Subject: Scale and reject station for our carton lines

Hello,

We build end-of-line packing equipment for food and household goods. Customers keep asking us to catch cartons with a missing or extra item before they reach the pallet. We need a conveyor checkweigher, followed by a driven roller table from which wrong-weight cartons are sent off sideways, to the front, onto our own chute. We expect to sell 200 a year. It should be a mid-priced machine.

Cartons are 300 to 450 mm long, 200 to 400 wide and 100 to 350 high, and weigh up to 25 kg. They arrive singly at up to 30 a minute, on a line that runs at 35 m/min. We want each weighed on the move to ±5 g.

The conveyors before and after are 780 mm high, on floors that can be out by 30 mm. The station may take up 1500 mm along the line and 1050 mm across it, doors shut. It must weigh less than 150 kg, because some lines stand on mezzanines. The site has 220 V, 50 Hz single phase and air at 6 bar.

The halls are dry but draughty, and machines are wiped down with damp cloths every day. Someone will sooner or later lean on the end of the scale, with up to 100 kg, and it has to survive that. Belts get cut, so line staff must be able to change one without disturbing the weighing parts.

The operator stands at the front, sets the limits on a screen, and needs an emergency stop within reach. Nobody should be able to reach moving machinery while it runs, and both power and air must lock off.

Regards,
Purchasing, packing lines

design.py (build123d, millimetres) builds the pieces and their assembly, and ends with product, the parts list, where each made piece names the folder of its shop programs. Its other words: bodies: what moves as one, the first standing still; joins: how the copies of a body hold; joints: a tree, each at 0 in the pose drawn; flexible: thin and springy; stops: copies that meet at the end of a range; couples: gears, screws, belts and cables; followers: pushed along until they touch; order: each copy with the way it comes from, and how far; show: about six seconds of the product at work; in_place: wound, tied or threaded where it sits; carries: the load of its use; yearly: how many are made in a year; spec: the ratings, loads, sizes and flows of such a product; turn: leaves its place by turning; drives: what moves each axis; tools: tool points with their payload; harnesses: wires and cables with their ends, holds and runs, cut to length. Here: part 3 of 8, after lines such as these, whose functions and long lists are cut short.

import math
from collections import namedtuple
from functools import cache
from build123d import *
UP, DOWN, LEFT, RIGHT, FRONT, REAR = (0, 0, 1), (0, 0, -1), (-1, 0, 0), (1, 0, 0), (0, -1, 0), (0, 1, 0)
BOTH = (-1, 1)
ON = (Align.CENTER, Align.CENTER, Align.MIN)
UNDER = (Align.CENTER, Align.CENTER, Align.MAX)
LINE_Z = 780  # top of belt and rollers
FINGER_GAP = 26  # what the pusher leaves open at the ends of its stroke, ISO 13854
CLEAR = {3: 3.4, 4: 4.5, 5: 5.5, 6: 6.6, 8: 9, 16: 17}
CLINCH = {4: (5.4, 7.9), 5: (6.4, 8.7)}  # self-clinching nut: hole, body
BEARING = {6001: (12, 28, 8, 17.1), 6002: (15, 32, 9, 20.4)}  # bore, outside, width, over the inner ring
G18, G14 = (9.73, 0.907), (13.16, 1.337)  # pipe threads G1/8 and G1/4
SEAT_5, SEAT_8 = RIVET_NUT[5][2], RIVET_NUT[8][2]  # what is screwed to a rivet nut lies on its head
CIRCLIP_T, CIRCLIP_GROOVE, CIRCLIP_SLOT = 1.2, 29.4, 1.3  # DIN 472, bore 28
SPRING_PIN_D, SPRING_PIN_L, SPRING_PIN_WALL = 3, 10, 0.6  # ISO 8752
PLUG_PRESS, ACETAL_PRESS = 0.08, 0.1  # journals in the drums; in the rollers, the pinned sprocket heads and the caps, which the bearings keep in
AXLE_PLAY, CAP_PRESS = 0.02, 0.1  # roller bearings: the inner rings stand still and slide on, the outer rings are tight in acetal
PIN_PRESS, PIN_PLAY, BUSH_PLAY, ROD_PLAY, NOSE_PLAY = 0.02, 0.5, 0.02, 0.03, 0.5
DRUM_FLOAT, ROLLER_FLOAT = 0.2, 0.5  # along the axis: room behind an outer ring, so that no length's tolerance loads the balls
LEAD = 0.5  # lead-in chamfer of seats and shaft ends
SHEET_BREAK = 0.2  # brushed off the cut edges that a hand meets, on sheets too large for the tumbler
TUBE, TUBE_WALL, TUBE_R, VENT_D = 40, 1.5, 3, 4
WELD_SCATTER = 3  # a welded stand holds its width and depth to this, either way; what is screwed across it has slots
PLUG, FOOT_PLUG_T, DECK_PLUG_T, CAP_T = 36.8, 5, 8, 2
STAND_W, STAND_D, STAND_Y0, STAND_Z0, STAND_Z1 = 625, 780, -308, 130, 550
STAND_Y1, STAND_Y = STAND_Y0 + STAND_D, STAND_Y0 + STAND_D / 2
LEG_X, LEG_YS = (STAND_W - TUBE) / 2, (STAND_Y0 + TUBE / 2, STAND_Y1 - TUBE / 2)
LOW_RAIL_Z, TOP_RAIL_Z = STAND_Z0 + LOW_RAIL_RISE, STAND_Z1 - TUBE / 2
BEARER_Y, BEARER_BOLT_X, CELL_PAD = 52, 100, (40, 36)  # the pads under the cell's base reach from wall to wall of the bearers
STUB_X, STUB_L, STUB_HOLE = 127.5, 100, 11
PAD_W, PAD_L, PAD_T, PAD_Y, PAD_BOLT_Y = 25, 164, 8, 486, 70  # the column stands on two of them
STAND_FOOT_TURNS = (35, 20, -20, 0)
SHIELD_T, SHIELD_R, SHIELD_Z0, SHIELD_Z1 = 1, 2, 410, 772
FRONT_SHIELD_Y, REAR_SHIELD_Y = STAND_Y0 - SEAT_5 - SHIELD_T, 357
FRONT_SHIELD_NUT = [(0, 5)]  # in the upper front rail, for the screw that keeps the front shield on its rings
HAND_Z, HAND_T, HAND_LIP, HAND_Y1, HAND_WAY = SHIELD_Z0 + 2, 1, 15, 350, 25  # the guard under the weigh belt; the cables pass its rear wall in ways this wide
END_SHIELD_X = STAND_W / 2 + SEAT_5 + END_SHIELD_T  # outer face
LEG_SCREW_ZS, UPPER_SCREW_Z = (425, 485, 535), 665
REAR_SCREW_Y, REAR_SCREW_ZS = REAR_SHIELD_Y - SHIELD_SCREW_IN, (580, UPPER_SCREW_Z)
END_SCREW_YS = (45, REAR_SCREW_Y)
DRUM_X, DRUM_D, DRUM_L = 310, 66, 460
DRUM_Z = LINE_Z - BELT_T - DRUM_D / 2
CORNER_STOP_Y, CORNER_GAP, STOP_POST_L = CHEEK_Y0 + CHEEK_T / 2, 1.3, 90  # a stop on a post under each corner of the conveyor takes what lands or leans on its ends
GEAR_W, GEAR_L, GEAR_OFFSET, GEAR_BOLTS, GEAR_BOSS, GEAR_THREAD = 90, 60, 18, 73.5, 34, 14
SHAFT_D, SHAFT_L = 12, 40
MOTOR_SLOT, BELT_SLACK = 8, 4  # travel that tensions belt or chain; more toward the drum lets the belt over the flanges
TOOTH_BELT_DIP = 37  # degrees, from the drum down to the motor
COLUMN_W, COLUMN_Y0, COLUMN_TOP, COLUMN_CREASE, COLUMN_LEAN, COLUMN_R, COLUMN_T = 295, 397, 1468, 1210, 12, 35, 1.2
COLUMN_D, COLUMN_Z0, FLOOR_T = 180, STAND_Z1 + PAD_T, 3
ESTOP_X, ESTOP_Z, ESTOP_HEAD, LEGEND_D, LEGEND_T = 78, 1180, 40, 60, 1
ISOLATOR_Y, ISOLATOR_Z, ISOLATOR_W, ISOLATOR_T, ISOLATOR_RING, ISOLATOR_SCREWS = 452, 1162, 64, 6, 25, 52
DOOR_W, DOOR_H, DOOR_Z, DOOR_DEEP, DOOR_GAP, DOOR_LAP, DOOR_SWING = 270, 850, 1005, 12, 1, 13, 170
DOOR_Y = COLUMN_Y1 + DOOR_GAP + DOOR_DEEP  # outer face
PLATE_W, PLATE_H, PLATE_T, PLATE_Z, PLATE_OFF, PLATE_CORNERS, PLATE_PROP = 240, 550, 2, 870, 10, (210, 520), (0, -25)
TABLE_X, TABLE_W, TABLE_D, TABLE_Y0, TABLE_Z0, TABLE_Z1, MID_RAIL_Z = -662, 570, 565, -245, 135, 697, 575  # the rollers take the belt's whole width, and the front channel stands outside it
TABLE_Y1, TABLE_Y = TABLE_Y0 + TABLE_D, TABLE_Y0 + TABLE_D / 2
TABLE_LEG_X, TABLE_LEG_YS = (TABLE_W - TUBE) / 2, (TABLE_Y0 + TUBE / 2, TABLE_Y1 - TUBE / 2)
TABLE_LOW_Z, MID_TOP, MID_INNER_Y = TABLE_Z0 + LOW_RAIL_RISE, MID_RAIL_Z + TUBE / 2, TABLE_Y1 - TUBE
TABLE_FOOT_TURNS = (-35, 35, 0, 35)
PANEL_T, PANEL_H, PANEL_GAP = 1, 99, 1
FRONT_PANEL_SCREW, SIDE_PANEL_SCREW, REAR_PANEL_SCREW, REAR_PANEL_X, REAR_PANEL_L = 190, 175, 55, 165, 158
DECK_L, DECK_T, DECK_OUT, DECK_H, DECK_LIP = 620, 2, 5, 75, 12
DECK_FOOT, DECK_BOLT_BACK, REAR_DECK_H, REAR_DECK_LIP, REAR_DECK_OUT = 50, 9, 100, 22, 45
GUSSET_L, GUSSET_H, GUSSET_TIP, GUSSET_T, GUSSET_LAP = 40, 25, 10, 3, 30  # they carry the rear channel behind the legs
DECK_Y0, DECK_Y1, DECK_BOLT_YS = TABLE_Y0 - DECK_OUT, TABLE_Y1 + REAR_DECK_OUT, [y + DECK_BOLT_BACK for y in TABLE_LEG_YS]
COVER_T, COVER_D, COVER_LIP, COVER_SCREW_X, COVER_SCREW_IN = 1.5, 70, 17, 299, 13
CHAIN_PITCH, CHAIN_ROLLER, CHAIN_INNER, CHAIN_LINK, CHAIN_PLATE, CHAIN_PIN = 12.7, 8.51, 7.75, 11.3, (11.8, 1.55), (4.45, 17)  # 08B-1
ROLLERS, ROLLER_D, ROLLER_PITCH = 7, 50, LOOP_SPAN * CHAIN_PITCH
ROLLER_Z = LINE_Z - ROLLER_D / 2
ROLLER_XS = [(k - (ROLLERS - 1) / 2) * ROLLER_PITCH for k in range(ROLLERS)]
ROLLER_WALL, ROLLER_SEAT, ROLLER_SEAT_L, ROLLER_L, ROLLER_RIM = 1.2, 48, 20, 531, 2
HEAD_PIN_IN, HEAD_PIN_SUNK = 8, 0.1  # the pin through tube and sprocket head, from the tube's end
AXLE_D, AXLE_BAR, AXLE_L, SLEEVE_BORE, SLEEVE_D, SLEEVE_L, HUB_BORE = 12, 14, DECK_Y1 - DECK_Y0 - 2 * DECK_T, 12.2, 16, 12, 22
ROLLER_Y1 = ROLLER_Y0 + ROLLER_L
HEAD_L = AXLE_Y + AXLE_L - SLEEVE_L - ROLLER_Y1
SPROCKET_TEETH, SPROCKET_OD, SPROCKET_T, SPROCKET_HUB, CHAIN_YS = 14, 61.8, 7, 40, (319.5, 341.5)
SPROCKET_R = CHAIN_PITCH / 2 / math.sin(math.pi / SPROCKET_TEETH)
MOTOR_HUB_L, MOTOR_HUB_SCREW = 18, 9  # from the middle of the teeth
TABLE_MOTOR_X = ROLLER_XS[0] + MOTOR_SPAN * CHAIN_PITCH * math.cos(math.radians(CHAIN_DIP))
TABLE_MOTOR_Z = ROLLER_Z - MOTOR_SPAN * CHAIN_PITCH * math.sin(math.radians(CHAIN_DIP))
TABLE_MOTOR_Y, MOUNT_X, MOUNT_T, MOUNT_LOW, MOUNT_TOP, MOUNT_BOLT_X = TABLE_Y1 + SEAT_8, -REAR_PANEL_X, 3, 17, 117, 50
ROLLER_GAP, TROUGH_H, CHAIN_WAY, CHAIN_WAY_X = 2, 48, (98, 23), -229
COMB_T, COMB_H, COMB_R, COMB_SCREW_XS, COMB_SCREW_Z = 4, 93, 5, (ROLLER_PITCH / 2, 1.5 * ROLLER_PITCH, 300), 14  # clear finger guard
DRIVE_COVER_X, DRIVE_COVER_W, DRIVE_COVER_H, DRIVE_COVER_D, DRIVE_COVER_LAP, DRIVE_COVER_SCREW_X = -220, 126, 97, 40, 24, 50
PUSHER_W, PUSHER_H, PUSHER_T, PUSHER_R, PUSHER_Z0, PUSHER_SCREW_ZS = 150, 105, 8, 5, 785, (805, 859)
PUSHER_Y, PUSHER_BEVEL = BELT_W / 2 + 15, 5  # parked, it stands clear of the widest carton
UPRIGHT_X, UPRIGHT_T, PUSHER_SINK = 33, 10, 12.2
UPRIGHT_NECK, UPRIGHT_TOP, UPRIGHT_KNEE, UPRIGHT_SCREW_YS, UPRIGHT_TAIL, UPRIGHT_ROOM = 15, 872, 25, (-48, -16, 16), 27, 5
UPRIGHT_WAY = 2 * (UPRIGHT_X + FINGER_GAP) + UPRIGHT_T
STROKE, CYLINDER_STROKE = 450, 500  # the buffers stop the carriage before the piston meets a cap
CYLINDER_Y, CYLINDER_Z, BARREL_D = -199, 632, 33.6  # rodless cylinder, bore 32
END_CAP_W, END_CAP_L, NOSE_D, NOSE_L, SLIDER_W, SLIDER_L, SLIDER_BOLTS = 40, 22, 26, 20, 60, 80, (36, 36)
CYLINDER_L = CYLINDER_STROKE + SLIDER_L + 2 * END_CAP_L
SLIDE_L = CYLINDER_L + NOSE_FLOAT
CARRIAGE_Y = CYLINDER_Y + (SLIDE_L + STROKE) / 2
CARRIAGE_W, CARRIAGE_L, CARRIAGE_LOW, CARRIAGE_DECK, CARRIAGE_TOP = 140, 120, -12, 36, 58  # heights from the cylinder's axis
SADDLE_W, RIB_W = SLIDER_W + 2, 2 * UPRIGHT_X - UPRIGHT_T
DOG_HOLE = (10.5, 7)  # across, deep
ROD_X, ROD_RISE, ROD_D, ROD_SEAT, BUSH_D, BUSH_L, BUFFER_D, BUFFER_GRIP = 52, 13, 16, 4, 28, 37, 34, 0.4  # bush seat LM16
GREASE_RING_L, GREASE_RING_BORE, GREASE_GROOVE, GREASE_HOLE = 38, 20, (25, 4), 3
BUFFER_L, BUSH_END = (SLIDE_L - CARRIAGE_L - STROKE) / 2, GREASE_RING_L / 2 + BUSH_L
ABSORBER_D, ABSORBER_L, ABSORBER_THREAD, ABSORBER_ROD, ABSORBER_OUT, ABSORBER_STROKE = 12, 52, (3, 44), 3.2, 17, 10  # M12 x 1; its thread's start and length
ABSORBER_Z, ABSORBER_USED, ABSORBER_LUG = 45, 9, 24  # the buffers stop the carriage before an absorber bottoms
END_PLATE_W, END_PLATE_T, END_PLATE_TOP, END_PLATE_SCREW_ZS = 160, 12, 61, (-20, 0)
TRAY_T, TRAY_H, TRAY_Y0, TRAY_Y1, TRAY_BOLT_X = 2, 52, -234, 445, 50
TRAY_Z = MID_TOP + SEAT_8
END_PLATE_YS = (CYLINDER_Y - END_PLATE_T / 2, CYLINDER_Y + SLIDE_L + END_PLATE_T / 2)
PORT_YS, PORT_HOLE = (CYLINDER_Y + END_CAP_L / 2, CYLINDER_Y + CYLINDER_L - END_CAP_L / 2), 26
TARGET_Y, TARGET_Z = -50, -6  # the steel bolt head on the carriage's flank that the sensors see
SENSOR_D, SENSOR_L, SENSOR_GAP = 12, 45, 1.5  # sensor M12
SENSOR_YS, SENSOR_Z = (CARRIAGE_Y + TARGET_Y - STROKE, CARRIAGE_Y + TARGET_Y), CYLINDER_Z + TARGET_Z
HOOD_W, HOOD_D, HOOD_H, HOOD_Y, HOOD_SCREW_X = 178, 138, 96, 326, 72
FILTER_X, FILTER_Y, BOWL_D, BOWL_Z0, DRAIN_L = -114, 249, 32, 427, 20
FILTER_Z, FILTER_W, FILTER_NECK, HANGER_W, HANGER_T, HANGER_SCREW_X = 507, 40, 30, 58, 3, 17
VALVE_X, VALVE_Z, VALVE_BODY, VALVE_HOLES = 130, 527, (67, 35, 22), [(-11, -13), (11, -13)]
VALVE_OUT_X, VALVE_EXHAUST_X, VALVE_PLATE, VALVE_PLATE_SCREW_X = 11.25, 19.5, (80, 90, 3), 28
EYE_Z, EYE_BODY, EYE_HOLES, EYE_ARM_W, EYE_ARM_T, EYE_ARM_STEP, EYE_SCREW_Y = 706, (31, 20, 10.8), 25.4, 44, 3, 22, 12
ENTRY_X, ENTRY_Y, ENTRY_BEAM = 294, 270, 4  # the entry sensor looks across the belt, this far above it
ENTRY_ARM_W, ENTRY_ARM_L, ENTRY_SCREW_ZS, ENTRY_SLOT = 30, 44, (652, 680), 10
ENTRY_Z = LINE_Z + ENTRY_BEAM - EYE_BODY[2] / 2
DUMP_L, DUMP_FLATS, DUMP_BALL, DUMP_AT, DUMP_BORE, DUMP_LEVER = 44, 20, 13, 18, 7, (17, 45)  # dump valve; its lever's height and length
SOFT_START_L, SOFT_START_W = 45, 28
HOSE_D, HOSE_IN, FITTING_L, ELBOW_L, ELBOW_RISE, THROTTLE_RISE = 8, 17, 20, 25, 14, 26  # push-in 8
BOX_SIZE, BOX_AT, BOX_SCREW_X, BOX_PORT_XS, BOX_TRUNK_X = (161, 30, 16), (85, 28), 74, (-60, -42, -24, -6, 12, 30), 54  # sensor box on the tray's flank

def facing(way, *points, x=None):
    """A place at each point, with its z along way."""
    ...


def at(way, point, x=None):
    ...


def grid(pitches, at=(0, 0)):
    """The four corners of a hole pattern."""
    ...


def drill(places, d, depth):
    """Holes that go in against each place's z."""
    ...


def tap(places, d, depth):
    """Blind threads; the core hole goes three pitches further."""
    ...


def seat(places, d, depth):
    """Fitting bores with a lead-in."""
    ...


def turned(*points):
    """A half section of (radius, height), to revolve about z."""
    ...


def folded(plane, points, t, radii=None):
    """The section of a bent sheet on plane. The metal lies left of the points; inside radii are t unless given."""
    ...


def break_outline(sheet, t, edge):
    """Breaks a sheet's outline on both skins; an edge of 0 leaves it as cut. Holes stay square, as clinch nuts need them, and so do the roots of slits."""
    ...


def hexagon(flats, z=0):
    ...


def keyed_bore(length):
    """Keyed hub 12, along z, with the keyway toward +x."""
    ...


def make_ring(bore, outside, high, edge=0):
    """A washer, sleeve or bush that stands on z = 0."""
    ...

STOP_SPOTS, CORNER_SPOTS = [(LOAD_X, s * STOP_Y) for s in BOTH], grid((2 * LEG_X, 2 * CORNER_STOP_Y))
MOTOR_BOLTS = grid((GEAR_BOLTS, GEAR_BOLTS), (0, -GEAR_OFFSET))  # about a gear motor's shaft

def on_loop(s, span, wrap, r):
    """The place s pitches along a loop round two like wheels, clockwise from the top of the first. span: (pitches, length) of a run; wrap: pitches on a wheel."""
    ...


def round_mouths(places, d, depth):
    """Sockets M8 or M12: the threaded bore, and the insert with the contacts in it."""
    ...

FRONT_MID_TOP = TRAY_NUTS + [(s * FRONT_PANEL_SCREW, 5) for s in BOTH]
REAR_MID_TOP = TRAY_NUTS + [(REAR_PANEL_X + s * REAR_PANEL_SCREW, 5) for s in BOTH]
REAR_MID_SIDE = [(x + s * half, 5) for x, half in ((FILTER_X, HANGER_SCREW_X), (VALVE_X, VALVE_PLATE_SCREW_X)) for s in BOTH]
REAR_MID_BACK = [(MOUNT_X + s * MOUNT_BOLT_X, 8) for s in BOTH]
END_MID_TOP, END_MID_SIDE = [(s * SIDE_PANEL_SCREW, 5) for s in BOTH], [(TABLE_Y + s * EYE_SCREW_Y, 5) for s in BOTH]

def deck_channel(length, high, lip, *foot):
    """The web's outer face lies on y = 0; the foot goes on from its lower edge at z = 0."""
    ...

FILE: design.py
def make_front_deck_channel(edge=SHEET_BREAK):
    blank = deck_channel(DECK_L, DECK_H, DECK_LIP, (DECK_FOOT, 0))
    with BuildPart() as channel:
        add(blank)
        drill([Pos(s * TABLE_LEG_X, DECK_BOLT_YS[0] - DECK_Y0, DECK_T) for s in BOTH], CLEAR[8] + 2 * WELD_SCATTER, DECK_T)  # wide holes under thick washers find the front legs
        with BuildSketch():  # room for the uprights and a finger at the end of the stroke
            with Locations((0, PUSHER_Y + PUSHER_T + UPRIGHT_NECK - UPRIGHT_KNEE - STROKE - FINGER_GAP - DECK_Y0)):
                RectangleRounded(UPRIGHT_WAY, DECK_FOOT, 5, align=(Align.CENTER, Align.MIN))
        extrude(amount=DECK_T, mode=Mode.SUBTRACT)
        break_outline(channel, DECK_T, edge)
    return channel.part


def make_rear_deck_channel(edge=SHEET_BREAK):
    """It stands turned about, so its x runs against the table's."""
    blank = deck_channel(DECK_L - 4 * COVER_T, REAR_DECK_H, REAR_DECK_LIP, (COVER_D, 0), (COVER_D, TROUGH_H))
    with BuildPart() as channel:
        add(blank)
        with BuildSketch():
            with Locations((-CHAIN_WAY_X, DECK_Y1 - CHAIN_YS[1])):  # the motor's chain comes up through the floor
                RectangleRounded(*CHAIN_WAY, 3)
            with Locations(*[(s * TABLE_LEG_X, DECK_Y1 - DECK_BOLT_YS[1]) for s in BOTH]):  # slots find the rear legs, and keep the chain in line with the motor
                SlotCenterToCenter(2 * WELD_SCATTER, CLEAR[8])
        extrude(amount=DECK_T, mode=Mode.SUBTRACT)
        drill(facing(REAR, *[(x, COVER_D, ROLLER_Z - TABLE_Z1) for x in ROLLER_XS]), ROLLER_D + 2 * ROLLER_GAP, DECK_T)  # the wall closes round the rollers from below
        drill(facing(FRONT, *[(s * DRIVE_COVER_SCREW_X - DRIVE_COVER_X, 0, COMB_SCREW_Z) for s in BOTH]), CLINCH[5][0], DECK_T)  # drive cover
        drill([Pos(s * COVER_SCREW_X, COVER_SCREW_IN, REAR_DECK_H) for s in BOTH], CLINCH[5][0], DECK_T)
        drill(facing(REAR, *[(s * x, COVER_D, COMB_SCREW_Z) for s in BOTH for x in COMB_SCREW_XS]), CLINCH[4][0], DECK_T)  # finger guard
        break_outline(channel, DECK_T, edge)
    return channel.part


def make_chain_cover(edge=SHEET_BREAK):
    """Top face on z = 0, rear edge at y = 0; its ends close the chain case."""
    relief = 2 * COVER_T + 0.5
    with BuildPart() as cover:
        extrude(folded(Plane.XZ, [(DECK_L / 2, -REAR_DECK_H), (DECK_L / 2, 0), (-DECK_L / 2, 0), (-DECK_L / 2, -REAR_DECK_H)], COVER_T), amount=COVER_D - relief)
        extrude(folded(Plane.YZ, [(0, 0), (-COVER_D, 0), (-COVER_D, -COVER_LIP)], COVER_T), amount=DECK_L / 2 - relief, both=True)
        drill([Pos(s * COVER_SCREW_X, -COVER_SCREW_IN) for s in BOTH], CLEAR[5], COVER_T)
        break_outline(cover, COVER_T, edge)
    return cover.part


def make_drive_cover(edge=SHEET_BREAK):
    """A pan round the motor's sprocket, screwed to the channel's web from outside. Its outer face lies on y = 0, the channel's underside at z = 0."""
    half, relief = DRIVE_COVER_W / 2, 2 * PANEL_T + 0.5
    with BuildPart() as cover:
        extrude(folded(Plane.YZ, [(-DRIVE_COVER_D, -DRIVE_COVER_H), (0, -DRIVE_COVER_H), (0, DRIVE_COVER_LAP)], PANEL_T), amount=half - relief, both=True)
        extrude(folded(Plane.XY.offset(-PANEL_GAP), [(half, -DRIVE_COVER_D), (half, 0), (-half, 0), (-half, -DRIVE_COVER_D)], PANEL_T), amount=DRIVE_COVER_H - PANEL_GAP - relief, dir=DOWN)
        drill(facing(REAR, *[(s * DRIVE_COVER_SCREW_X, 0, COMB_SCREW_Z) for s in BOTH]), CLEAR[5], PANEL_T)
        break_outline(cover, PANEL_T, edge)
    return cover.part


def make_finger_guard():
    """A clear comb that drops over the rollers in front of the chains. Its back lies on z = 0, its lower edge on y = 0."""
    axles = ROLLER_Z - TABLE_Z1
    with BuildPart() as comb:
        with BuildSketch() as outline:
            Rectangle(DECK_L, COMB_H, align=(Align.CENTER, Align.MIN))
            with GridLocations(ROLLER_PITCH, 0, ROLLERS, 1):
                SlotCenterToCenter(2 * axles, ROLLER_D + 2 * ROLLER_GAP, rotation=90, mode=Mode.SUBTRACT)
            fillet([v for v in outline.vertices() if abs(v.Y - axles) > ROLLER_D / 2 + 2 * ROLLER_GAP], COMB_R)
        extrude(amount=COMB_T)
        with Locations(*[(s * x, COMB_SCREW_Z) for s in BOTH for x in COMB_SCREW_XS]):
            Hole(CLEAR[4] / 2)
    return comb.part


# ---- Table rollers and their drive
HEAD_PIN = at(REAR, (0, ROLLER_D / 2, -HEAD_PIN_IN), UP)


@cache
def make_roller_tube():
    """Both ends are bored true, with a lead-in."""
    r, deep = ROLLER_SEAT / 2, ROLLER_SEAT_L + 1
    half = [(ROLLER_D / 2 - ROLLER_WALL, deep), (r, deep), (r, 1), (r + 0.3, 0), (ROLLER_D / 2, 0)]
    with BuildPart() as tube:
        revolve(turned(*half, *[(x, ROLLER_L - z) for x, z in half[::-1]]), Axis.Z)
        drill([Pos(0, 0, ROLLER_L) * HEAD_PIN], SPRING_PIN_D, ROLLER_D / 2)
    return tube.part


def roller_plug(*end, room=0):
    """A spigot that is pressed into the tube up to its rim at z = 0; end goes on from the rim to the outer face, which has housing seat 6001."""
    r, bore, top = (ROLLER_SEAT + ACETAL_PRESS) / 2, (BEARING[6001][1] - CAP_PRESS) / 2, end[-1][1]
    floor = top - BEARING[6001][2] - room
    return turned((HUB_BORE / 2, -ROLLER_SEAT_L), (r - LEAD, -ROLLER_SEAT_L), (r, 1.5 - ROLLER_SEAT_L), (r, 0), (ROLLER_D / 2, 0), *end,
                  (bore + LEAD, top), (bore, top - LEAD), (bore, floor), (HUB_BORE / 2, floor))


@cache
def make_roller_cap():
    with BuildPart() as cap:
        revolve(roller_plug((ROLLER_D / 2, ROLLER_RIM - 1), (ROLLER_D / 2 - 1, ROLLER_RIM), room=ROLLER_FLOAT), Axis.Z)
    return cap.part


def tooth_gap():
    """One gap of an 08B sprocket to ISO 606, open toward +x."""
    root, flank = 0.505 * CHAIN_ROLLER + 0.05, 0.12 * CHAIN_ROLLER * (SPROCKET_TEETH + 2)
    lean = math.radians(70 - 45 / SPROCKET_TEETH)  # half the angle that the roller's seat spans
    end = (SPROCKET_R - root * math.cos(lean), root * math.sin(lean))
    with BuildSketch() as gap:
        with BuildLine():
            side = JernArc(end, (math.sin(lean), math.cos(lean)), flank, 21)
            mirror(side, about=Plane.XZ)
            Line(side @ 1, (side @ 1) - Vector(0, 2 * (side @ 1).Y))
            ThreePointArc(end, (SPROCKET_R - root, 0), (end[0], -end[1]))
        make_face()
    return gap.sketch


def tooth_gaps(z):
    """The gaps on the face under a row whose middle lies at z; one points to +y."""
    gap = tooth_gap()
    with BuildSketch(Plane.XY.offset(z - SPROCKET_T / 2)) as gaps:
        with PolarLocations(0, SPROCKET_TEETH, start_angle=90):
            add(gap)
    return gaps.sketch


def tooth_row(z):
    """The half section of a row of teeth, which narrow toward their tips."""
    half = [(SPROCKET_HUB / 2, SPROCKET_T / 2), (SPROCKET_OD / 2 - 4, SPROCKET_T / 2), (SPROCKET_OD / 2, SPROCKET_T / 2 - 1.2)]
    return [(r, z - t) for r, t in half] + [(r, z + t) for r, t in half[::-1]]


@cache
def make_sprocket_head():
    rows = [y - ROLLER_Y1 for y in CHAIN_YS]
    with BuildPart() as head:
        revolve(roller_plug((ROLLER_D / 2, ROLLER_RIM), (SPROCKET_HUB / 2, ROLLER_RIM), *tooth_row(rows[0]), *tooth_row(rows[1]), (SPROCKET_HUB / 2, HEAD_L - 1), (SPROCKET_HUB / 2 - 1, HEAD_L)), Axis.Z)
        for z in rows:
            extrude(tooth_gaps(z), amount=SPROCKET_T, dir=UP, mode=Mode.SUBTRACT)
        drill([HEAD_PIN], SPRING_PIN_D, ROLLER_D / 2)
    return head.part


def make_motor_sprocket():
    with BuildPart() as sprocket:
        revolve(turned((0, -MOTOR_HUB_L), (SPROCKET_HUB / 2 - 1, -MOTOR_HUB_L), (SPROCKET_HUB / 2, 1 - MOTOR_HUB_L), *tooth_row(0), (0, SPROCKET_T / 2)), Axis.Z)
        extrude(tooth_gaps(0), amount=SPROCKET_T, dir=UP, mode=Mode.SUBTRACT)
        seat([at(DOWN, (0, 0, -MOTOR_HUB_L)), Pos(0, 0, SPROCKET_T / 2)], SHAFT_D, MOTOR_HUB_L)
        keyed_bore(80)
        drill(facing(RIGHT, (SPROCKET_HUB / 2, 0, -MOTOR_HUB_SCREW)), 5, SPROCKET_HUB / 2)
    return sprocket.part


@cache
def make_roller_axle():
    """Each end has shaft seat 6001; a sleeve holds the inner ring against the shoulder."""
    shoulder = SLEEVE_L + BEARING[6001][2]
    with BuildPart() as axle:
        Cylinder((AXLE_D - AXLE_PLAY) / 2, AXLE_L, align=ON)
        chamfer(axle.edges().filter_by(GeomType.CIRCLE), LEAD)
        with Locations((0, 0, shoulder)):
            Cylinder(AXLE_BAR / 2, AXLE_L - 2 * shoulder, align=ON)
        tap(facing(DOWN, (0, 0, 0)) + facing(UP, (0, 0, AXLE_L)), 8, 17)
    return axle.part


def make_axle_sleeve():
    return make_ring(SLEEVE_BORE, SLEEVE_D, SLEEVE_L, 0.3)


@cache
def make_chain(span, slant=0):
    """A closed loop round two sprockets span pitches apart along x, whose teeth stand turned back by slant."""
    phase = slant * SPROCKET_TEETH / 360 % 1
    pins = [on_loop(k + phase, (span, span * CHAIN_PITCH), SPROCKET_TEETH / 2, SPROCKET_R).position for k in range(2 * span + SPROCKET_TEETH)]
    links = [Pos((p + q) / 2) * Rot(0, 0, math.degrees(math.atan2(q.Y - p.Y, q.X - p.X))) for p, q in zip(pins, pins[1:] + pins[:1])]
    with BuildPart() as chain:
        with Locations(*pins):
            Cylinder(CHAIN_ROLLER / 2, CHAIN_INNER)
            Cylinder(CHAIN_PIN[0] / 2, CHAIN_PIN[1])
        for first, inside, thick in ((0, CHAIN_INNER, (CHAIN_LINK - CHAIN_INNER) / 2), (1, CHAIN_LINK + 0.1, CHAIN_PLATE[1])):
            with BuildSketch(Plane.XY.offset(inside / 2), Plane.XY.offset(-inside / 2 - thick)):
                with Locations(*links[first::2]):
                    SlotCenterToCenter(CHAIN_PITCH, CHAIN_PLATE[0])
            extrude(amount=thick)
    return chain.part


def make_motor_mount():
    """It closes the table's back beside the pusher. The origin lies between its two bolts, on the face toward the rail."""
    shaft = at(REAR, (TABLE_MOTOR_X - MOUNT_X, MOUNT_T, TABLE_MOTOR_Z - MID_RAIL_Z), DOWN)
    with BuildPart() as mount:
        with BuildSketch(Plane.XZ):
            with Locations((0, MOUNT_TOP)):
                RectangleRounded(REAR_PANEL_L, MOUNT_TOP + MOUNT_LOW, 5, align=(Align.CENTER, Align.MAX))
            with GridLocations(2 * MOUNT_BOLT_X, 0, 2, 1):  # the mount slides down to tension the chain
                SlotCenterToCenter(MOTOR_SLOT, CLEAR[8], rotation=90, mode=Mode.SUBTRACT)
        extrude(amount=-MOUNT_T)
        drill([shaft], GEAR_BOSS + NOSE_PLAY, MOUNT_T)
        drill([shaft * Pos(x, y) for x, y in MOTOR_BOLTS], CLEAR[6], MOUNT_T)
    return mount.part


# ---- Pusher
SENSOR_OUTLET = Pos(0, 0, SENSOR_L + 8)


def make_pusher_tray(edge=SHEET_BREAK):
    """Its underside lies on z = 0."""
    half = END_PLATE_W / 2 + TRAY_T
    with BuildPart() as tray:
        extrude(folded(Plane.XZ.offset(-TRAY_Y1), [(-half, TRAY_H), (-half, 0), (half, 0), (half, TRAY_H)], TRAY_T), amount=TRAY_Y1 - TRAY_Y0)
        with BuildSketch():  # the front slots lie across, to set the slide parallel to the rollers; the rear ones lie along, and take up the stand's depth
            for y, turn in zip(TABLE_LEG_YS, (0, 90)):
                with Locations(*[(s * TRAY_BOLT_X, y) for s in BOTH]):
                    SlotCenterToCenter(2 * WELD_SCATTER, CLEAR[8], rotation=turn)
        extrude(amount=TRAY_T, mode=Mode.SUBTRACT)
        drill(facing(RIGHT, *[(half, y, CYLINDER_Z + z - TRAY_Z) for y in END_PLATE_YS for z in END_PLATE_SCREW_ZS]), CLEAR[6], 2 * half)
        drill(facing(RIGHT, *[(half, y, SENSOR_Z - TRAY_Z) for y in SENSOR_YS]), SENSOR_D + 0.4, TRAY_T)
        drill([Pos(0, y, TRAY_T) for y in PORT_YS], PORT_HOLE, TRAY_T)  # the hoses run below, clear of the carriage
        drill(facing(RIGHT, *[(half, BOX_AT[0] + s * BOX_SCREW_X, BOX_AT[1]) for s in BOTH]), CLINCH[4][0], TRAY_T)  # sensor box
        break_outline(tray, TRAY_T, edge)
    return tray.part


@cache
def make_pusher_end_plate():
    """Inner face on y = 0, the cylinder's axis at the origin."""
    with BuildPart() as plate:
        with BuildSketch(Plane.XZ) as outline:
            with Locations((0, END_PLATE_TOP)):
                Rectangle(END_PLATE_W, END_PLATE_TOP + CYLINDER_Z - TRAY_Z - TRAY_T, align=(Align.CENTER, Align.MAX))
            chamfer(outline.vertices(), 3)
            with Locations(*[(s * (UPRIGHT_WAY + ABSORBER_LUG) / 4, CARRIAGE_DECK - UPRIGHT_ROOM) for s in BOTH]):  # the uprights pass at the end of the stroke
                RectangleRounded((UPRIGHT_WAY - ABSORBER_LUG) / 2, END_PLATE_TOP, 7, align=(Align.CENTER, Align.MIN), mode=Mode.SUBTRACT)
            with Locations((0, ABSORBER_Z)):  # M12 x 1
                Circle(ABSORBER_D / 2, mode=Mode.SUBTRACT)
            Circle((NOSE_D + NOSE_PLAY) / 2, mode=Mode.SUBTRACT)  # the cylinder finds its place before its nut is tightened
        extrude(amount=END_PLATE_T)
        rods = facing(REAR, *[(s * ROD_X, 0, ROD_RISE) for s in BOTH])
        seat(rods, ROD_D + ROD_PLAY, ROD_SEAT)
        drill(rods, CLEAR[8], END_PLATE_T)
        for s in BOTH:
            tap(facing((s, 0, 0), *[(s * END_PLATE_W / 2, -END_PLATE_T / 2, z) for z in END_PLATE_SCREW_ZS]), 6, 12)
            tap([Pos(s * HOOD_SCREW_X, -END_PLATE_T / 2, END_PLATE_TOP)], 5, 11)
    return plate.part


@cache
def make_guide_rod():
    half = SLIDE_L / 2 + ROD_SEAT
    with BuildPart() as rod:
        Cylinder(ROD_D / 2, 2 * half)  # rod LM16
        chamfer(rod.edges().filter_by(GeomType.CIRCLE), 0.8)
        tap(facing(DOWN, (0, 0, -half)) + facing(UP, (0, 0, half)), 8, 15)
    return rod.part


def make_cylinder_barrel():
    """Along z from the front cap's shoulder; the ports face +y."""
    with BuildPart() as barrel:
        Cylinder(BARREL_D / 2, CYLINDER_L, align=ON)
        with Locations((0, 0, CYLINDER_L / 2)):
            Cylinder(NOSE_D / 2, CYLINDER_L + 2 * NOSE_L)
        with BuildSketch(Plane.XY, Plane.XY.offset(CYLINDER_L - END_CAP_L)):
            RectangleRounded(END_CAP_W, END_CAP_W, 8)
        extrude(amount=END_CAP_L)
        drill(facing(REAR, *[(0, END_CAP_W / 2, z) for z in (END_CAP_L / 2, CYLINDER_L - END_CAP_L / 2)]), G18[0], 9)
    return barrel.part


def make_cylinder_slider():
    with BuildPart() as slider:
        with BuildSketch():
            RectangleRounded(SLIDER_W, SLIDER_W, 4)
            Circle(BARREL_D / 2 + 0.05, mode=Mode.SUBTRACT)
        extrude(amount=SLIDER_L / 2, both=True)
        drill(facing(REAR, *[(x, SLIDER_W / 2, z) for x, z in grid(SLIDER_BOLTS)]), 6, 11)
    return slider.part

@cache
def make_absorber_body():
    """Its front face lies on z = 0."""
    with BuildPart() as body:
        Cylinder(ABSORBER_D / 2 - 1, ABSORBER_L, align=UNDER)
        with Locations((0, 0, -ABSORBER_THREAD[0])):
            Cylinder(ABSORBER_D / 2, ABSORBER_THREAD[1], align=UNDER)
        with Locations(*[(s * ABSORBER_D / 2, 0, -ABSORBER_L) for s in BOTH]):  # spanner flats
            Box(4, ABSORBER_D, 4, align=ON, mode=Mode.SUBTRACT)
        drill([Pos()], ABSORBER_ROD + 0.06, ABSORBER_OUT + ABSORBER_STROKE)
    return body.part


@cache
def make_absorber_rod():
    """With its cap, run right out."""
    with BuildPart() as rod:
        Cylinder(ABSORBER_ROD / 2, 2 * ABSORBER_OUT)
        with Locations((0, 0, ABSORBER_OUT)):
            Cylinder(4.5, 4, align=UNDER)
    return rod.part


def make_carriage():
    """A saddle over the cylinder's slider, about its middle; the uprights lie against the rib on top."""
    half = [(SADDLE_W / 2, SADDLE_W / 2), (SADDLE_W / 2, CARRIAGE_LOW), (CARRIAGE_W / 2, CARRIAGE_LOW), (CARRIAGE_W / 2, CARRIAGE_DECK), (RIB_W / 2, CARRIAGE_DECK), (RIB_W / 2, CARRIAGE_TOP)]
    with BuildPart() as saddle:
        with BuildSketch(Plane.XZ):
            Polygon(*half, *[(-x, z) for x, z in half[::-1]], align=None)
        extrude(amount=CARRIAGE_L / 2, both=True)
        drill(facing(DOWN, *[(x, y, SADDLE_W / 2) for x, y in grid(SLIDER_BOLTS)]), *DOG_HOLE)  # the slider's screw heads drive it with play, so the barrel takes no side load
        tap(facing(RIGHT, (CARRIAGE_W / 2, TARGET_Y, TARGET_Z)), 6, 12)
        for s in BOTH:  # each bore takes two ball bushes and a grease ring between two circlips
            seat(facing((0, s, 0), *[(a * ROD_X, s * CARRIAGE_L / 2, ROD_RISE) for a in BOTH]), BUSH_D + BUSH_PLAY, CARRIAGE_L)
            drill(facing((0, s, 0), *[(a * ROD_X, s * (BUSH_END + CIRCLIP_SLOT), ROD_RISE) for a in BOTH]), CIRCLIP_GROOVE, CIRCLIP_SLOT)
            drill([Pos(s * ROD_X, 0, CARRIAGE_DECK)], 6, CARRIAGE_DECK - ROD_RISE)  # grease nipple, M6
            tap(facing((s, 0, 0), *[(s * RIB_W / 2, y, (CARRIAGE_DECK + CARRIAGE_TOP) / 2) for y in UPRIGHT_SCREW_YS]), 6, 12)
    return saddle.part


@cache
def make_grease_ring():
    """About its middle. Grease runs round its groove, and through two holes to the rod and both bushes."""
    with BuildPart() as ring:
        with BuildSketch(Plane.XZ):
            with Locations((GREASE_RING_BORE / 2, 0)):
                Rectangle((BUSH_D - 0.1 - GREASE_RING_BORE) / 2, GREASE_RING_L, align=(Align.MIN, Align.CENTER))
            with Locations((GREASE_GROOVE[0] / 2, 0)):
                Rectangle(BUSH_D, GREASE_GROOVE[1], align=(Align.MIN, Align.CENTER), mode=Mode.SUBTRACT)
        revolve(axis=Axis.Z)
        drill(facing(REAR, (0, BUSH_D / 2, 0)), GREASE_HOLE, BUSH_D)
    return ring.part


@cache
def make_pusher_upright():
    """About x = 0, from the carriage's middle: an arm under the chain case, a knee, and a neck that rises between the rollers in front of it."""
    face, top, line = PUSHER_Y + PUSHER_T - CARRIAGE_Y, UPRIGHT_TOP - CYLINDER_Z, LINE_Z - CYLINDER_Z
    back, knee = face + UPRIGHT_NECK, face + UPRIGHT_NECK - UPRIGHT_KNEE
    with BuildPart() as upright:
        with BuildSketch(Plane.YZ) as outline:
            Polygon((knee, CARRIAGE_DECK), (UPRIGHT_TAIL, CARRIAGE_DECK), (UPRIGHT_TAIL, CARRIAGE_TOP), (back, CARRIAGE_TOP), (back, top), (face, top), (face, line), (knee, line - 20), align=None)
            fillet([outline.vertices().sort_by_distance(p)[0] for p in ((knee, CARRIAGE_DECK), (back, CARRIAGE_TOP), (face, line), (knee, line - 20))], 8)
            with Locations(*[(y, (CARRIAGE_DECK + CARRIAGE_TOP) / 2) for y in UPRIGHT_SCREW_YS]):
                Circle(CLEAR[6] / 2, mode=Mode.SUBTRACT)
        extrude(amount=UPRIGHT_T / 2, both=True)
        drill(facing(FRONT, *[(0, face, z - CYLINDER_Z) for z in PUSHER_SCREW_ZS]), 5, UPRIGHT_NECK)  # M5
    return upright.part


def make_pusher_plate():
    """Its face lies on z = 0, its lower edge on y = 0."""
    with BuildPart() as plate:
        with BuildSketch():
            RectangleRounded(PUSHER_W, PUSHER_H, PUSHER_R, align=(Align.CENTER, Align.MIN))
        extrude(amount=-PUSHER_T)
        with BuildSketch(Plane.XZ):  # bevels lead a stray carton past, from either side
            with GridLocations(PUSHER_W, 0, 2, 1):
                RegularPolygon(PUSHER_BEVEL, 4)
        extrude(amount=-PUSHER_H, mode=Mode.SUBTRACT)
        with Locations(*[(s * UPRIGHT_X, z - PUSHER_Z0) for s in BOTH for z in PUSHER_SCREW_ZS]):
            CounterSinkHole(CLEAR[5] / 2, PUSHER_SINK / 2, counter_sink_angle=90)  # the heads lie 0.5 under the face
    return plate.part


def make_pusher_hood(edge=SHEET_BREAK):
    """Top face on z = 0, its open end at y = 0."""
    relief = 2 * PANEL_T + 0.5
    with BuildPart() as hood:
        extrude(folded(Plane.XZ, [(HOOD_W / 2, -HOOD_H), (HOOD_W / 2, 0), (-HOOD_W / 2, 0), (-HOOD_W / 2, -HOOD_H)], PANEL_T), amount=relief - HOOD_D)
        extrude(folded(Plane.YZ, [(HOOD_D, -HOOD_H), (HOOD_D, 0), (0, 0)], PANEL_T), amount=HOOD_W / 2 - relief, both=True)
        drill([Pos(s * HOOD_SCREW_X, END_PLATE_YS[1] - HOOD_Y) for s in BOTH], CLEAR[5], PANEL_T)
        break_outline(hood, PANEL_T, edge)
    return hood.part


@cache
def make_stroke_sensor():
    with BuildPart() as sensor:
        Cylinder(SENSOR_D / 2, SENSOR_L, align=ON)
        Cylinder(3.5, SENSOR_OUTLET.position.Z, align=ON)
    return sensor.part


# ---- Air supply and carton sensors
SOFT_START_EXHAUST = at(RIGHT, (SOFT_START_W / 2, 0, SOFT_START_L / 2))


def make_filter_hanger():
    """The origin lies between its two screws, on the face toward the rail."""
    reach, low = FILTER_Y - MID_INNER_Y + SEAT_5, FILTER_Z + FILTER_W / 2 - MID_RAIL_Z
    with BuildPart() as hanger:
        extrude(folded(Plane.YZ, [(reach - 22, low), (0, low), (0, 12)], HANGER_T), amount=HANGER_W / 2, both=True)
        drill(facing(DOWN, (0, reach, low)), FILTER_NECK + 0.5, HANGER_T)
        drill(facing(REAR, *[(s * HANGER_SCREW_X, 0, 0) for s in BOTH]), CLEAR[5], HANGER_T)
    return hanger.part


def make_filter_regulator():
    """About its ports' axis, which runs along x: G1/4 ports, a threaded neck with the knob, and the gauge toward -y."""
    with BuildPart() as body:
        Box(FILTER_W, FILTER_W, FILTER_W)
        fillet(body.edges().filter_by(Axis.Z), 5)
        revolve(turned((0, 0), (FILTER_NECK / 2, 0), (FILTER_NECK / 2, 32), (12, 32), (12, 44), (14, 44), (13, 70), (0, 70)), Axis.Z)
        with Locations(*facing(FRONT, (0, -FILTER_W / 2, 0))):
            Cylinder(6, 6, align=ON)
            with Locations((0, 0, 6)):
                Cylinder(20, 20, align=ON)
        for s in BOTH:
            drill(facing((s, 0, 0), (s * FILTER_W / 2, 0, 0)), G14[0], 13)
        drill(facing(RIGHT, (FILTER_W / 2, 0, 0)), 6, FILTER_W)
    return body.part


def make_filter_bowl():
    r, high = BOWL_D / 2, FILTER_Z - FILTER_W / 2 - BOWL_Z0
    with BuildPart() as bowl:
        revolve(turned((3, 0), (r - 6, 0), (r - 1.5, 4), (r - 0.5, 9), (r + 0.5, high), (r - 2, high), (r - 3, 9), (r - 7, 3), (3, 3)), Axis.Z)
    return bowl.part


def make_filter_drain():
    with BuildPart() as drain:
        revolve(turned((0, -DRAIN_L), (2.5, -DRAIN_L), (2.5, -11), (4.5, -10), (5.5, -3), (5.5, 0), (3, 0), (3, 6), (0, 6)), Axis.Z)
    return drain.part


def make_dump_valve():
    """Along z from the seat of its G1/4 nose, the stem toward +y. Shut, it vents the machine, and a padlock passes lever and tab."""
    high, long = DUMP_LEVER
    with BuildPart() as body:
        extrude(hexagon(DUMP_FLATS), amount=DUMP_L)
        Cylinder(G14[0] / 2, 9, align=UNDER)
        with Locations(at(REAR, (0, 0, DUMP_AT), RIGHT)):
            Cylinder(6, high - 0.2, align=ON)
            with Locations((0, 0, high - 0.2)):
                Box(long - 10, 12, 1.5, align=(Align.MIN, Align.CENTER, Align.MAX))
            Sphere(DUMP_BALL / 2 + 0.03, mode=Mode.SUBTRACT)
        drill(facing(REAR, (0, high, DUMP_AT), (long - 17, high, DUMP_AT)), 6, high)
        drill(facing(LEFT, (-DUMP_FLATS, 0, DUMP_AT)), 2, DUMP_FLATS)  # vent
        Hole(DUMP_BORE / 2)
        drill([Pos(0, 0, DUMP_L)], G14[0], 13)
    return body.part


def make_dump_lever():
    """Ball, stem and lever, about the ball's middle; open, the lever lies along the bore, toward +x."""
    high, long = DUMP_LEVER
    with BuildPart() as lever:
        Sphere(DUMP_BALL / 2)
        Cylinder(5.94 / 2, high, align=ON)
        with BuildSketch(Plane.XY.offset(high)):
            with Locations((long / 2 - 3, 0)):
                SlotOverall(long + 6, 12)
        extrude(amount=2)
        drill([Pos(long - 17, 0, high + 2)], 6, 2)
        drill(facing(RIGHT, (DUMP_BALL, 0, 0)), DUMP_BORE, 2 * DUMP_BALL)
    return lever.part


def make_soft_start_valve():
    """Along z from the seat of its G1/4 nose, the needle toward -y, the exhaust toward +x. Switched on, it fills the cylinder slowly; off, it vents it."""
    with BuildPart() as body:
        with BuildSketch():
            RectangleRounded(SOFT_START_W, SOFT_START_W, 3)
        extrude(amount=SOFT_START_L)
        Cylinder(G14[0] / 2, 9, align=UNDER)
        with Locations(at(FRONT, (0, -SOFT_START_W / 2, SOFT_START_L / 2))):
            Cylinder(7, 4, align=ON)
            Cylinder(4, 14, align=ON)
        Hole(6 / 2)
        drill([Pos(0, 0, SOFT_START_L)], G14[0], 13)
        drill([SOFT_START_EXHAUST], G18[0], 9)
    return body.part


def make_valve_plate():
    """Its face lies on z = 0, the valve's middle at the origin."""
    with BuildPart() as plate:
        with BuildSketch():
            with Locations((0, (MID_RAIL_Z - VALVE_Z + VALVE_HOLES[0][1]) / 2)):
                RectangleRounded(*VALVE_PLATE[:2], 5)
        extrude(amount=-VALVE_PLATE[2])
        with Locations(*[(s * VALVE_PLATE_SCREW_X, MID_RAIL_Z - VALVE_Z) for s in BOTH]):
            Hole(CLEAR[5] / 2)
        with Locations(*VALVE_HOLES):
            Hole(CLINCH[4][0] / 2)
    return plate.part


VALVE_PORTS = [(-VALVE_OUT_X, 1, G14), (VALVE_OUT_X, 1, G14), (0, -1, G14), (-VALVE_EXHAUST_X, -1, G18), (VALVE_EXHAUST_X, -1, G18)]  # x, side, thread: B, A, P, R, S
COIL_OUTLET, EYE_PLUG = Pos(28.5, 28, 20), at(FRONT, (0, -17, EYE_BODY[2] / 2), RIGHT)
HOSE_MOUTHS = {"Air fitting": Pos(0, 0, FITTING_L), "Air elbow": at(RIGHT, (ELBOW_L, 0, ELBOW_RISE)), "Throttle": at(RIGHT, (ELBOW_L, 0, THROTTLE_RISE))}
BOX_PORTS = [Pos(x, 0, BOX_SIZE[2]) for x in (*BOX_PORT_XS, BOX_TRUNK_X)]


def make_valve_body():
    with BuildPart() as body:
        Box(*VALVE_BODY, align=ON)
        for x, s, size in VALVE_PORTS:
            drill(facing((0, s, 0), (x, s * VALVE_BODY[1] / 2, VALVE_BODY[2] / 2)), size[0], 10)
        with Locations(*VALVE_HOLES):
            Hole(4.3 / 2)
    return body.part


@cache
def make_valve_coil():
    """Pilot block, coil and plug, from the body's end at x = 0."""
    with BuildPart() as coil:
        with Locations((7, 0)):
            Box(14, 30, 21)
        with Locations((28.5, 0)):
            Box(29, 29, 20)
            with Locations((0, 28)):
                Box(26, 28, 19)
        with Locations(COIL_OUTLET):
            Cylinder(4, 12, align=UNDER)
    return coil.part


def fitting_stem(size):
    """A fitting's pipe thread below z = 0, and its hexagon."""
    Cylinder(size[0] / 2, 7, align=UNDER)
    extrude(hexagon(round(size[0]) + 3), amount=6)


@cache
def make_straight_fitting():
    with BuildPart() as fitting:
        fitting_stem(G14)
        Cylinder(7, FITTING_L, align=ON)
        Hole(3)
        drill([Pos(0, 0, FITTING_L)], HOSE_D, HOSE_IN)
    return fitting.part


@cache
def make_elbow_fitting(size, rise):
    """Push-in 8 toward +x, rise above the seat."""
    with BuildPart() as fitting:
        fitting_stem(size)
        Cylinder(6, rise + 8, align=ON)
        with Locations(*facing(RIGHT, (0, 0, rise))):
            Cylinder(7, ELBOW_L, align=ON)
        drill(facing(DOWN, (0, 0, -7)), 5, rise + 10)
        drill(facing(RIGHT, (ELBOW_L, 0, rise)), 5.5, ELBOW_L)
        drill(facing(RIGHT, (ELBOW_L, 0, rise)), HOSE_D, HOSE_IN)
    return fitting.part


@cache
def make_silencer():
    with BuildPart() as silencer:
        fitting_stem(G18)
        Cone(5.5, 4, 20, align=ON)
    return silencer.part


def make_sensor_arm():
    """The origin lies between its two screws, on the face toward the rail."""
    high = EYE_Z - MID_RAIL_Z
    with BuildPart() as arm:
        extrude(folded(Plane.XZ, [(0, -12), (0, 40), (-EYE_ARM_STEP, 40), (-EYE_ARM_STEP, high + 10)], EYE_ARM_T), amount=EYE_ARM_W / 2, both=True)
        drill(facing(RIGHT, *[(0, s * EYE_SCREW_Y, 0) for s in BOTH]), CLEAR[5], EYE_ARM_T)
        drill(facing(RIGHT, *[(-EYE_ARM_STEP, s * EYE_HOLES / 2, high) for s in BOTH]), 3, EYE_ARM_T)  # M3
    return arm.part


def make_entry_bracket():
    """It stands on the infeed shield, clear of all that is weighed. The shield's face lies on x = 0, the sensor's seat on z = 0."""
    with BuildPart() as bracket:
        extrude(folded(Plane.XZ, [(EYE_ARM_T, ENTRY_SCREW_ZS[0] - ENTRY_Z - 2 * ENTRY_SLOT), (EYE_ARM_T, 0), (EYE_ARM_T - ENTRY_ARM_L, 0)], EYE_ARM_T), amount=ENTRY_ARM_W / 2, both=True)
        with BuildSketch(Plane.YZ):  # the beam can be raised
            with Locations(*[(0, z - ENTRY_Z - ENTRY_SLOT / 2) for z in ENTRY_SCREW_ZS]):
                SlotCenterToCenter(ENTRY_SLOT, CLEAR[5], rotation=90)
        extrude(amount=EYE_ARM_T, mode=Mode.SUBTRACT)
        drill([Pos(ENTRY_X - END_SHIELD_X + s * EYE_HOLES / 2, 0) for s in BOTH], 3, EYE_ARM_T)  # M3
    return bracket.part


@cache
def make_carton_sensor():
    """Its side lies on z = 0, its holes on y = 0; it looks toward +y."""
    with BuildPart() as sensor:
        with Locations((0, 4)):
            Box(*EYE_BODY, align=ON)
        with Locations(EYE_PLUG):  # M8
            Cylinder(4, 11, align=UNDER)
        with GridLocations(EYE_HOLES, 0, 2, 1):
            Hole(3.2 / 2)
    return sensor.part


def make_sensor_box():
    """It lies on z = 0: six M8 sockets, and an M12 one for the trunk cable."""
    with BuildPart() as box:
        with BuildSketch():
            RectangleRounded(*BOX_SIZE[:2], 6)
        extrude(amount=BOX_SIZE[2])
        round_mouths(BOX_PORTS[:-1], 8, 7)  # the sixth is a spare and keeps the cap that it is sold with
        round_mouths(BOX_PORTS[-1:], 12, 9)
        with GridLocations(2 * BOX_SCREW_X, 0, 2, 1):
            Hole(CLEAR[4] / 2)
    return box.part


# ---- Places of the copies
def on(frame, spots, z=0):
    """Places at spots of a frame's plane, z above it."""
    return [frame * Pos(x, y, z) for x, y in spots]


def within(frame, places):
    return [frame * place for place in places]


def raised(places, z):
    return [place * Pos(0, 0, z) for place in places]


def behind(places, t):
    """The places t further back, turned over: where the nut of a screw lies."""
    return [place * at(DOWN, (0, 0, -t)) for place in places]


def front_and_rear(y, spots):
    """Places at (x, z) that look outward from the belt, first at -y, then at +y."""
    return [at((0, s, 0), (x, s * y, z), (-s, 0, 0)) for s in BOTH for x, z in spots]


def left_and_right(x, spots):
    """Places at (y, z) that look outward, first at -x, then at +x."""
    return [at((s, 0, 0), (s * x, y, z)) for s in BOTH for y, z in spots]


def rail_nuts(place, d, top, side=(), back=()):
    """The rivet nuts of thread d in a rail at place."""
    return within(place, [Pos(x, 0, TUBE / 2) for x, size in top if size == d] + [at((0, s, 0), (x, s * TUBE / 2, 0)) for s, holes in zip(BOTH, (side, back)) for x, size in holes if size == d])


def rollers_at(y, way=REAR):
    return [at(way, (TABLE_X + x, y, ROLLER_Z), RIGHT) for x in ROLLER_XS]


TABLE, COLUMN, ACROSS, ABOUT = Pos(TABLE_X, 0, 0), Pos(0, COLUMN_Y0, COLUMN_Z0), Rot(0, 0, 90), Rot(0, 0, 180)
DRIVE = at(REAR, (-DRUM_X, 0, DRUM_Z), RIGHT) * Rot(0, 0, TOOTH_BELT_DIP)  # x toward the belt motor, z along +y
DOOR = at(REAR, (0, DOOR_Y, DOOR_Z), LEFT)
GEAR = at(REAR, (0, COLUMN_Y0 + COLUMN_T + PLATE_OFF + PLATE_T, PLATE_Z), LEFT)
ESTOP = at(FRONT, (ESTOP_X, COLUMN_Y0 - LEGEND_T, ESTOP_Z), RIGHT)
ISOLATOR = at(LEFT, (-COLUMN_W / 2, ISOLATOR_Y, ISOLATOR_Z), FRONT)
TABLE_MOTOR = TABLE * at(REAR, (TABLE_MOTOR_X, TABLE_MOTOR_Y, TABLE_MOTOR_Z), RIGHT)
CYLINDER, CARRIAGE = TABLE * Pos(0, CYLINDER_Y + SLIDE_L / 2, CYLINDER_Z), TABLE * Pos(0, CARRIAGE_Y, CYLINDER_Z)
PUSHER = TABLE * at(FRONT, (0, PUSHER_Y, PUSHER_Z0), RIGHT)
FILTER = TABLE * Pos(FILTER_X, FILTER_Y, FILTER_Z)
VALVE = TABLE * at(FRONT, (VALVE_X, MID_INNER_Y - SEAT_5 - VALVE_PLATE[2], VALVE_Z), RIGHT)
EYE_ARM = TABLE * Pos(TABLE_W / 2 - TUBE - SEAT_5, 0, MID_RAIL_Z)
EYE = EYE_ARM * at(LEFT, (-EYE_ARM_STEP - EYE_ARM_T, 0, EYE_Z - MID_RAIL_Z), FRONT)
STAND_LEGS = [(s * LEG_X, y) for s in BOTH for y in LEG_YS]
TABLE_LEGS = [(TABLE_X + s * TABLE_LEG_X, y) for s in BOTH for y in TABLE_LEG_YS]
VALVE_MOUTHS = [VALVE * at((0, s, 0), (x, s * VALVE_BODY[1] / 2, VALVE_BODY[2] / 2), UP) for x, s, _ in VALVE_PORTS]
AT = {}

# stands
AT["Front leg"] = [Pos(-LEG_X, LEG_YS[0], STAND_Z0) * ABOUT, Pos(LEG_X, LEG_YS[0], STAND_Z0)]
AT["Rear leg"] = [Pos(s * LEG_X, LEG_YS[1], STAND_Z0) for s in BOTH]
AT["Cross rail"] = [Pos(0, y, z) * Rot(90 * ((y, z) != (LEG_YS[0], TOP_RAIL_Z)), 0, 0) for z in (LOW_RAIL_Z, TOP_RAIL_Z) for y in LEG_YS]
AT["Hand guard"] = [Pos(0, 0, HAND_Z)]
AT["Bearer rail"] = [Pos(0, s * BEARER_Y, TOP_RAIL_Z) for s in BOTH]
AT["Low side rail"] = [Pos(s * LEG_X, STAND_Y, LOW_RAIL_Z) * ACROSS for s in BOTH]
AT["Top side rail"] = [at((s, 0, 0), (s * LEG_X, STAND_Y, TOP_RAIL_Z), REAR) for s in BOTH]
AT["Column stub"] = [Pos(s * STUB_X, STAND_Y1 + STUB_L / 2, TOP_RAIL_Z) * ACROSS for s in BOTH]
AT["Column pad"] = [Pos(s * STUB_X, PAD_Y, STAND_Z1) for s in BOTH]
AT["Cell pad"] = on(Pos(), grid((2 * BEARER_BOLT_X, 2 * BEARER_Y)), STAND_Z1)
AT["Stop post"], AT["Stop plug"] = on(Pos(), CORNER_SPOTS, STAND_Z1), on(Pos(), CORNER_SPOTS, STAND_Z1 + STOP_POST_L)
AT["Tube cap"] = on(Pos(), STAND_LEGS, STAND_Z1) + [at(REAR, (s * STUB_X, STAND_Y1 + STUB_L, TOP_RAIL_Z), RIGHT) for s in BOTH]
AT["Table leg"] = on(Pos(), TABLE_LEGS, TABLE_Z0)
AT["Table low rail"] = [TABLE * Pos(0, y, TABLE_LOW_Z) for y in TABLE_LEG_YS]
AT["Table low end rail"] = [TABLE * Pos(s * TABLE_LEG_X, TABLE_Y, TABLE_LOW_Z) * ACROSS for s in BOTH]
AT["Table front rail"], AT["Table rear rail"] = [[TABLE * Pos(0, y, MID_RAIL_Z)] for y in TABLE_LEG_YS]
AT["Table end rail"] = [TABLE * Pos(s * TABLE_LEG_X, TABLE_Y, MID_RAIL_Z) * Rot(0, 0, -90 * s) for s in BOTH]
AT["Deck plug"] = on(Pos(), TABLE_LEGS, TABLE_Z1)
AT["Deck gusset"] = [TABLE * Pos(s * (TABLE_W + GUSSET_T) / 2, TABLE_Y1, TABLE_Z1) for s in BOTH]
AT["Foot plug"] = AT["Foot nut"] = facing(DOWN, *[(*p, STAND_Z0) for p in STAND_LEGS], *[(*p, TABLE_Z0) for p in TABLE_LEGS], x=RIGHT)
AT["Leg nut"] = behind(AT["Foot plug"], FOOT_PLUG_T)
AT["Foot base"] = AT["Foot stem"] = [Pos(*p) * Rot(0, 0, turn) for p, turn in zip(STAND_LEGS + TABLE_LEGS, STAND_FOOT_TURNS + TABLE_FOOT_TURNS)]
RIVET_NUTS = {  # by thread and by the tube that holds them
    5: {**{f"Front leg-{k}": [p * at(RIGHT, (TUBE / 2, 0, z - STAND_Z0)) for z in LEG_SCREW_ZS] for k, p in enumerate(AT["Front leg"], 1)},
        "Cross rail-3": rail_nuts(AT["Cross rail"][2], 5, (), FRONT_SHIELD_NUT),
        **{f"Top side rail-{k}": on(p, [(y - STAND_Y, 0) for y in END_SCREW_YS], TUBE / 2) for k, p in enumerate(AT["Top side rail"], 1)},
        **{f"Table end rail-{k}": rail_nuts(p, 5, END_MID_TOP, END_MID_SIDE if k == 2 else ()) for k, p in enumerate(AT["Table end rail"], 1)},
        "Table front rail-1": rail_nuts(*AT["Table front rail"], 5, FRONT_MID_TOP),
        "Table rear rail-1": rail_nuts(*AT["Table rear rail"], 5, REAR_MID_TOP, REAR_MID_SIDE)},
    8: {"Table front rail-1": rail_nuts(*AT["Table front rail"], 8, FRONT_MID_TOP),
        "Table rear rail-1": rail_nuts(*AT["Table rear rail"], 8, REAR_MID_TOP, back=REAR_MID_BACK)}}
AT["Rivet nut M5"], AT["Rivet nut M8"] = [sum(RIVET_NUTS[d].values(), []) for d in (5, 8)]

# shields
AT["Front shield"] = [Pos(0, FRONT_SHIELD_Y, SHIELD_Z1)]
AT["Front shield screw"] = facing(FRONT, *[(x, FRONT_SHIELD_Y, TOP_RAIL_Z) for x, _ in FRONT_SHIELD_NUT])
AT["Rear shield"] = [Pos(0, REAR_SHIELD_Y, SHIELD_Z1) * ABOUT]
AT["Outfeed shield"], AT["Infeed shield"] = [[Pos(s * END_SHIELD_X, 0, SHIELD_Z0)] for s in BOTH]
REAR_CORNERS, HOOK_SPOTS = [(REAR_SCREW_Y, z) for z in REAR_SCREW_ZS], [(LEG_YS[0], z) for z in (*LEG_SCREW_ZS, UPPER_SCREW_Z)]
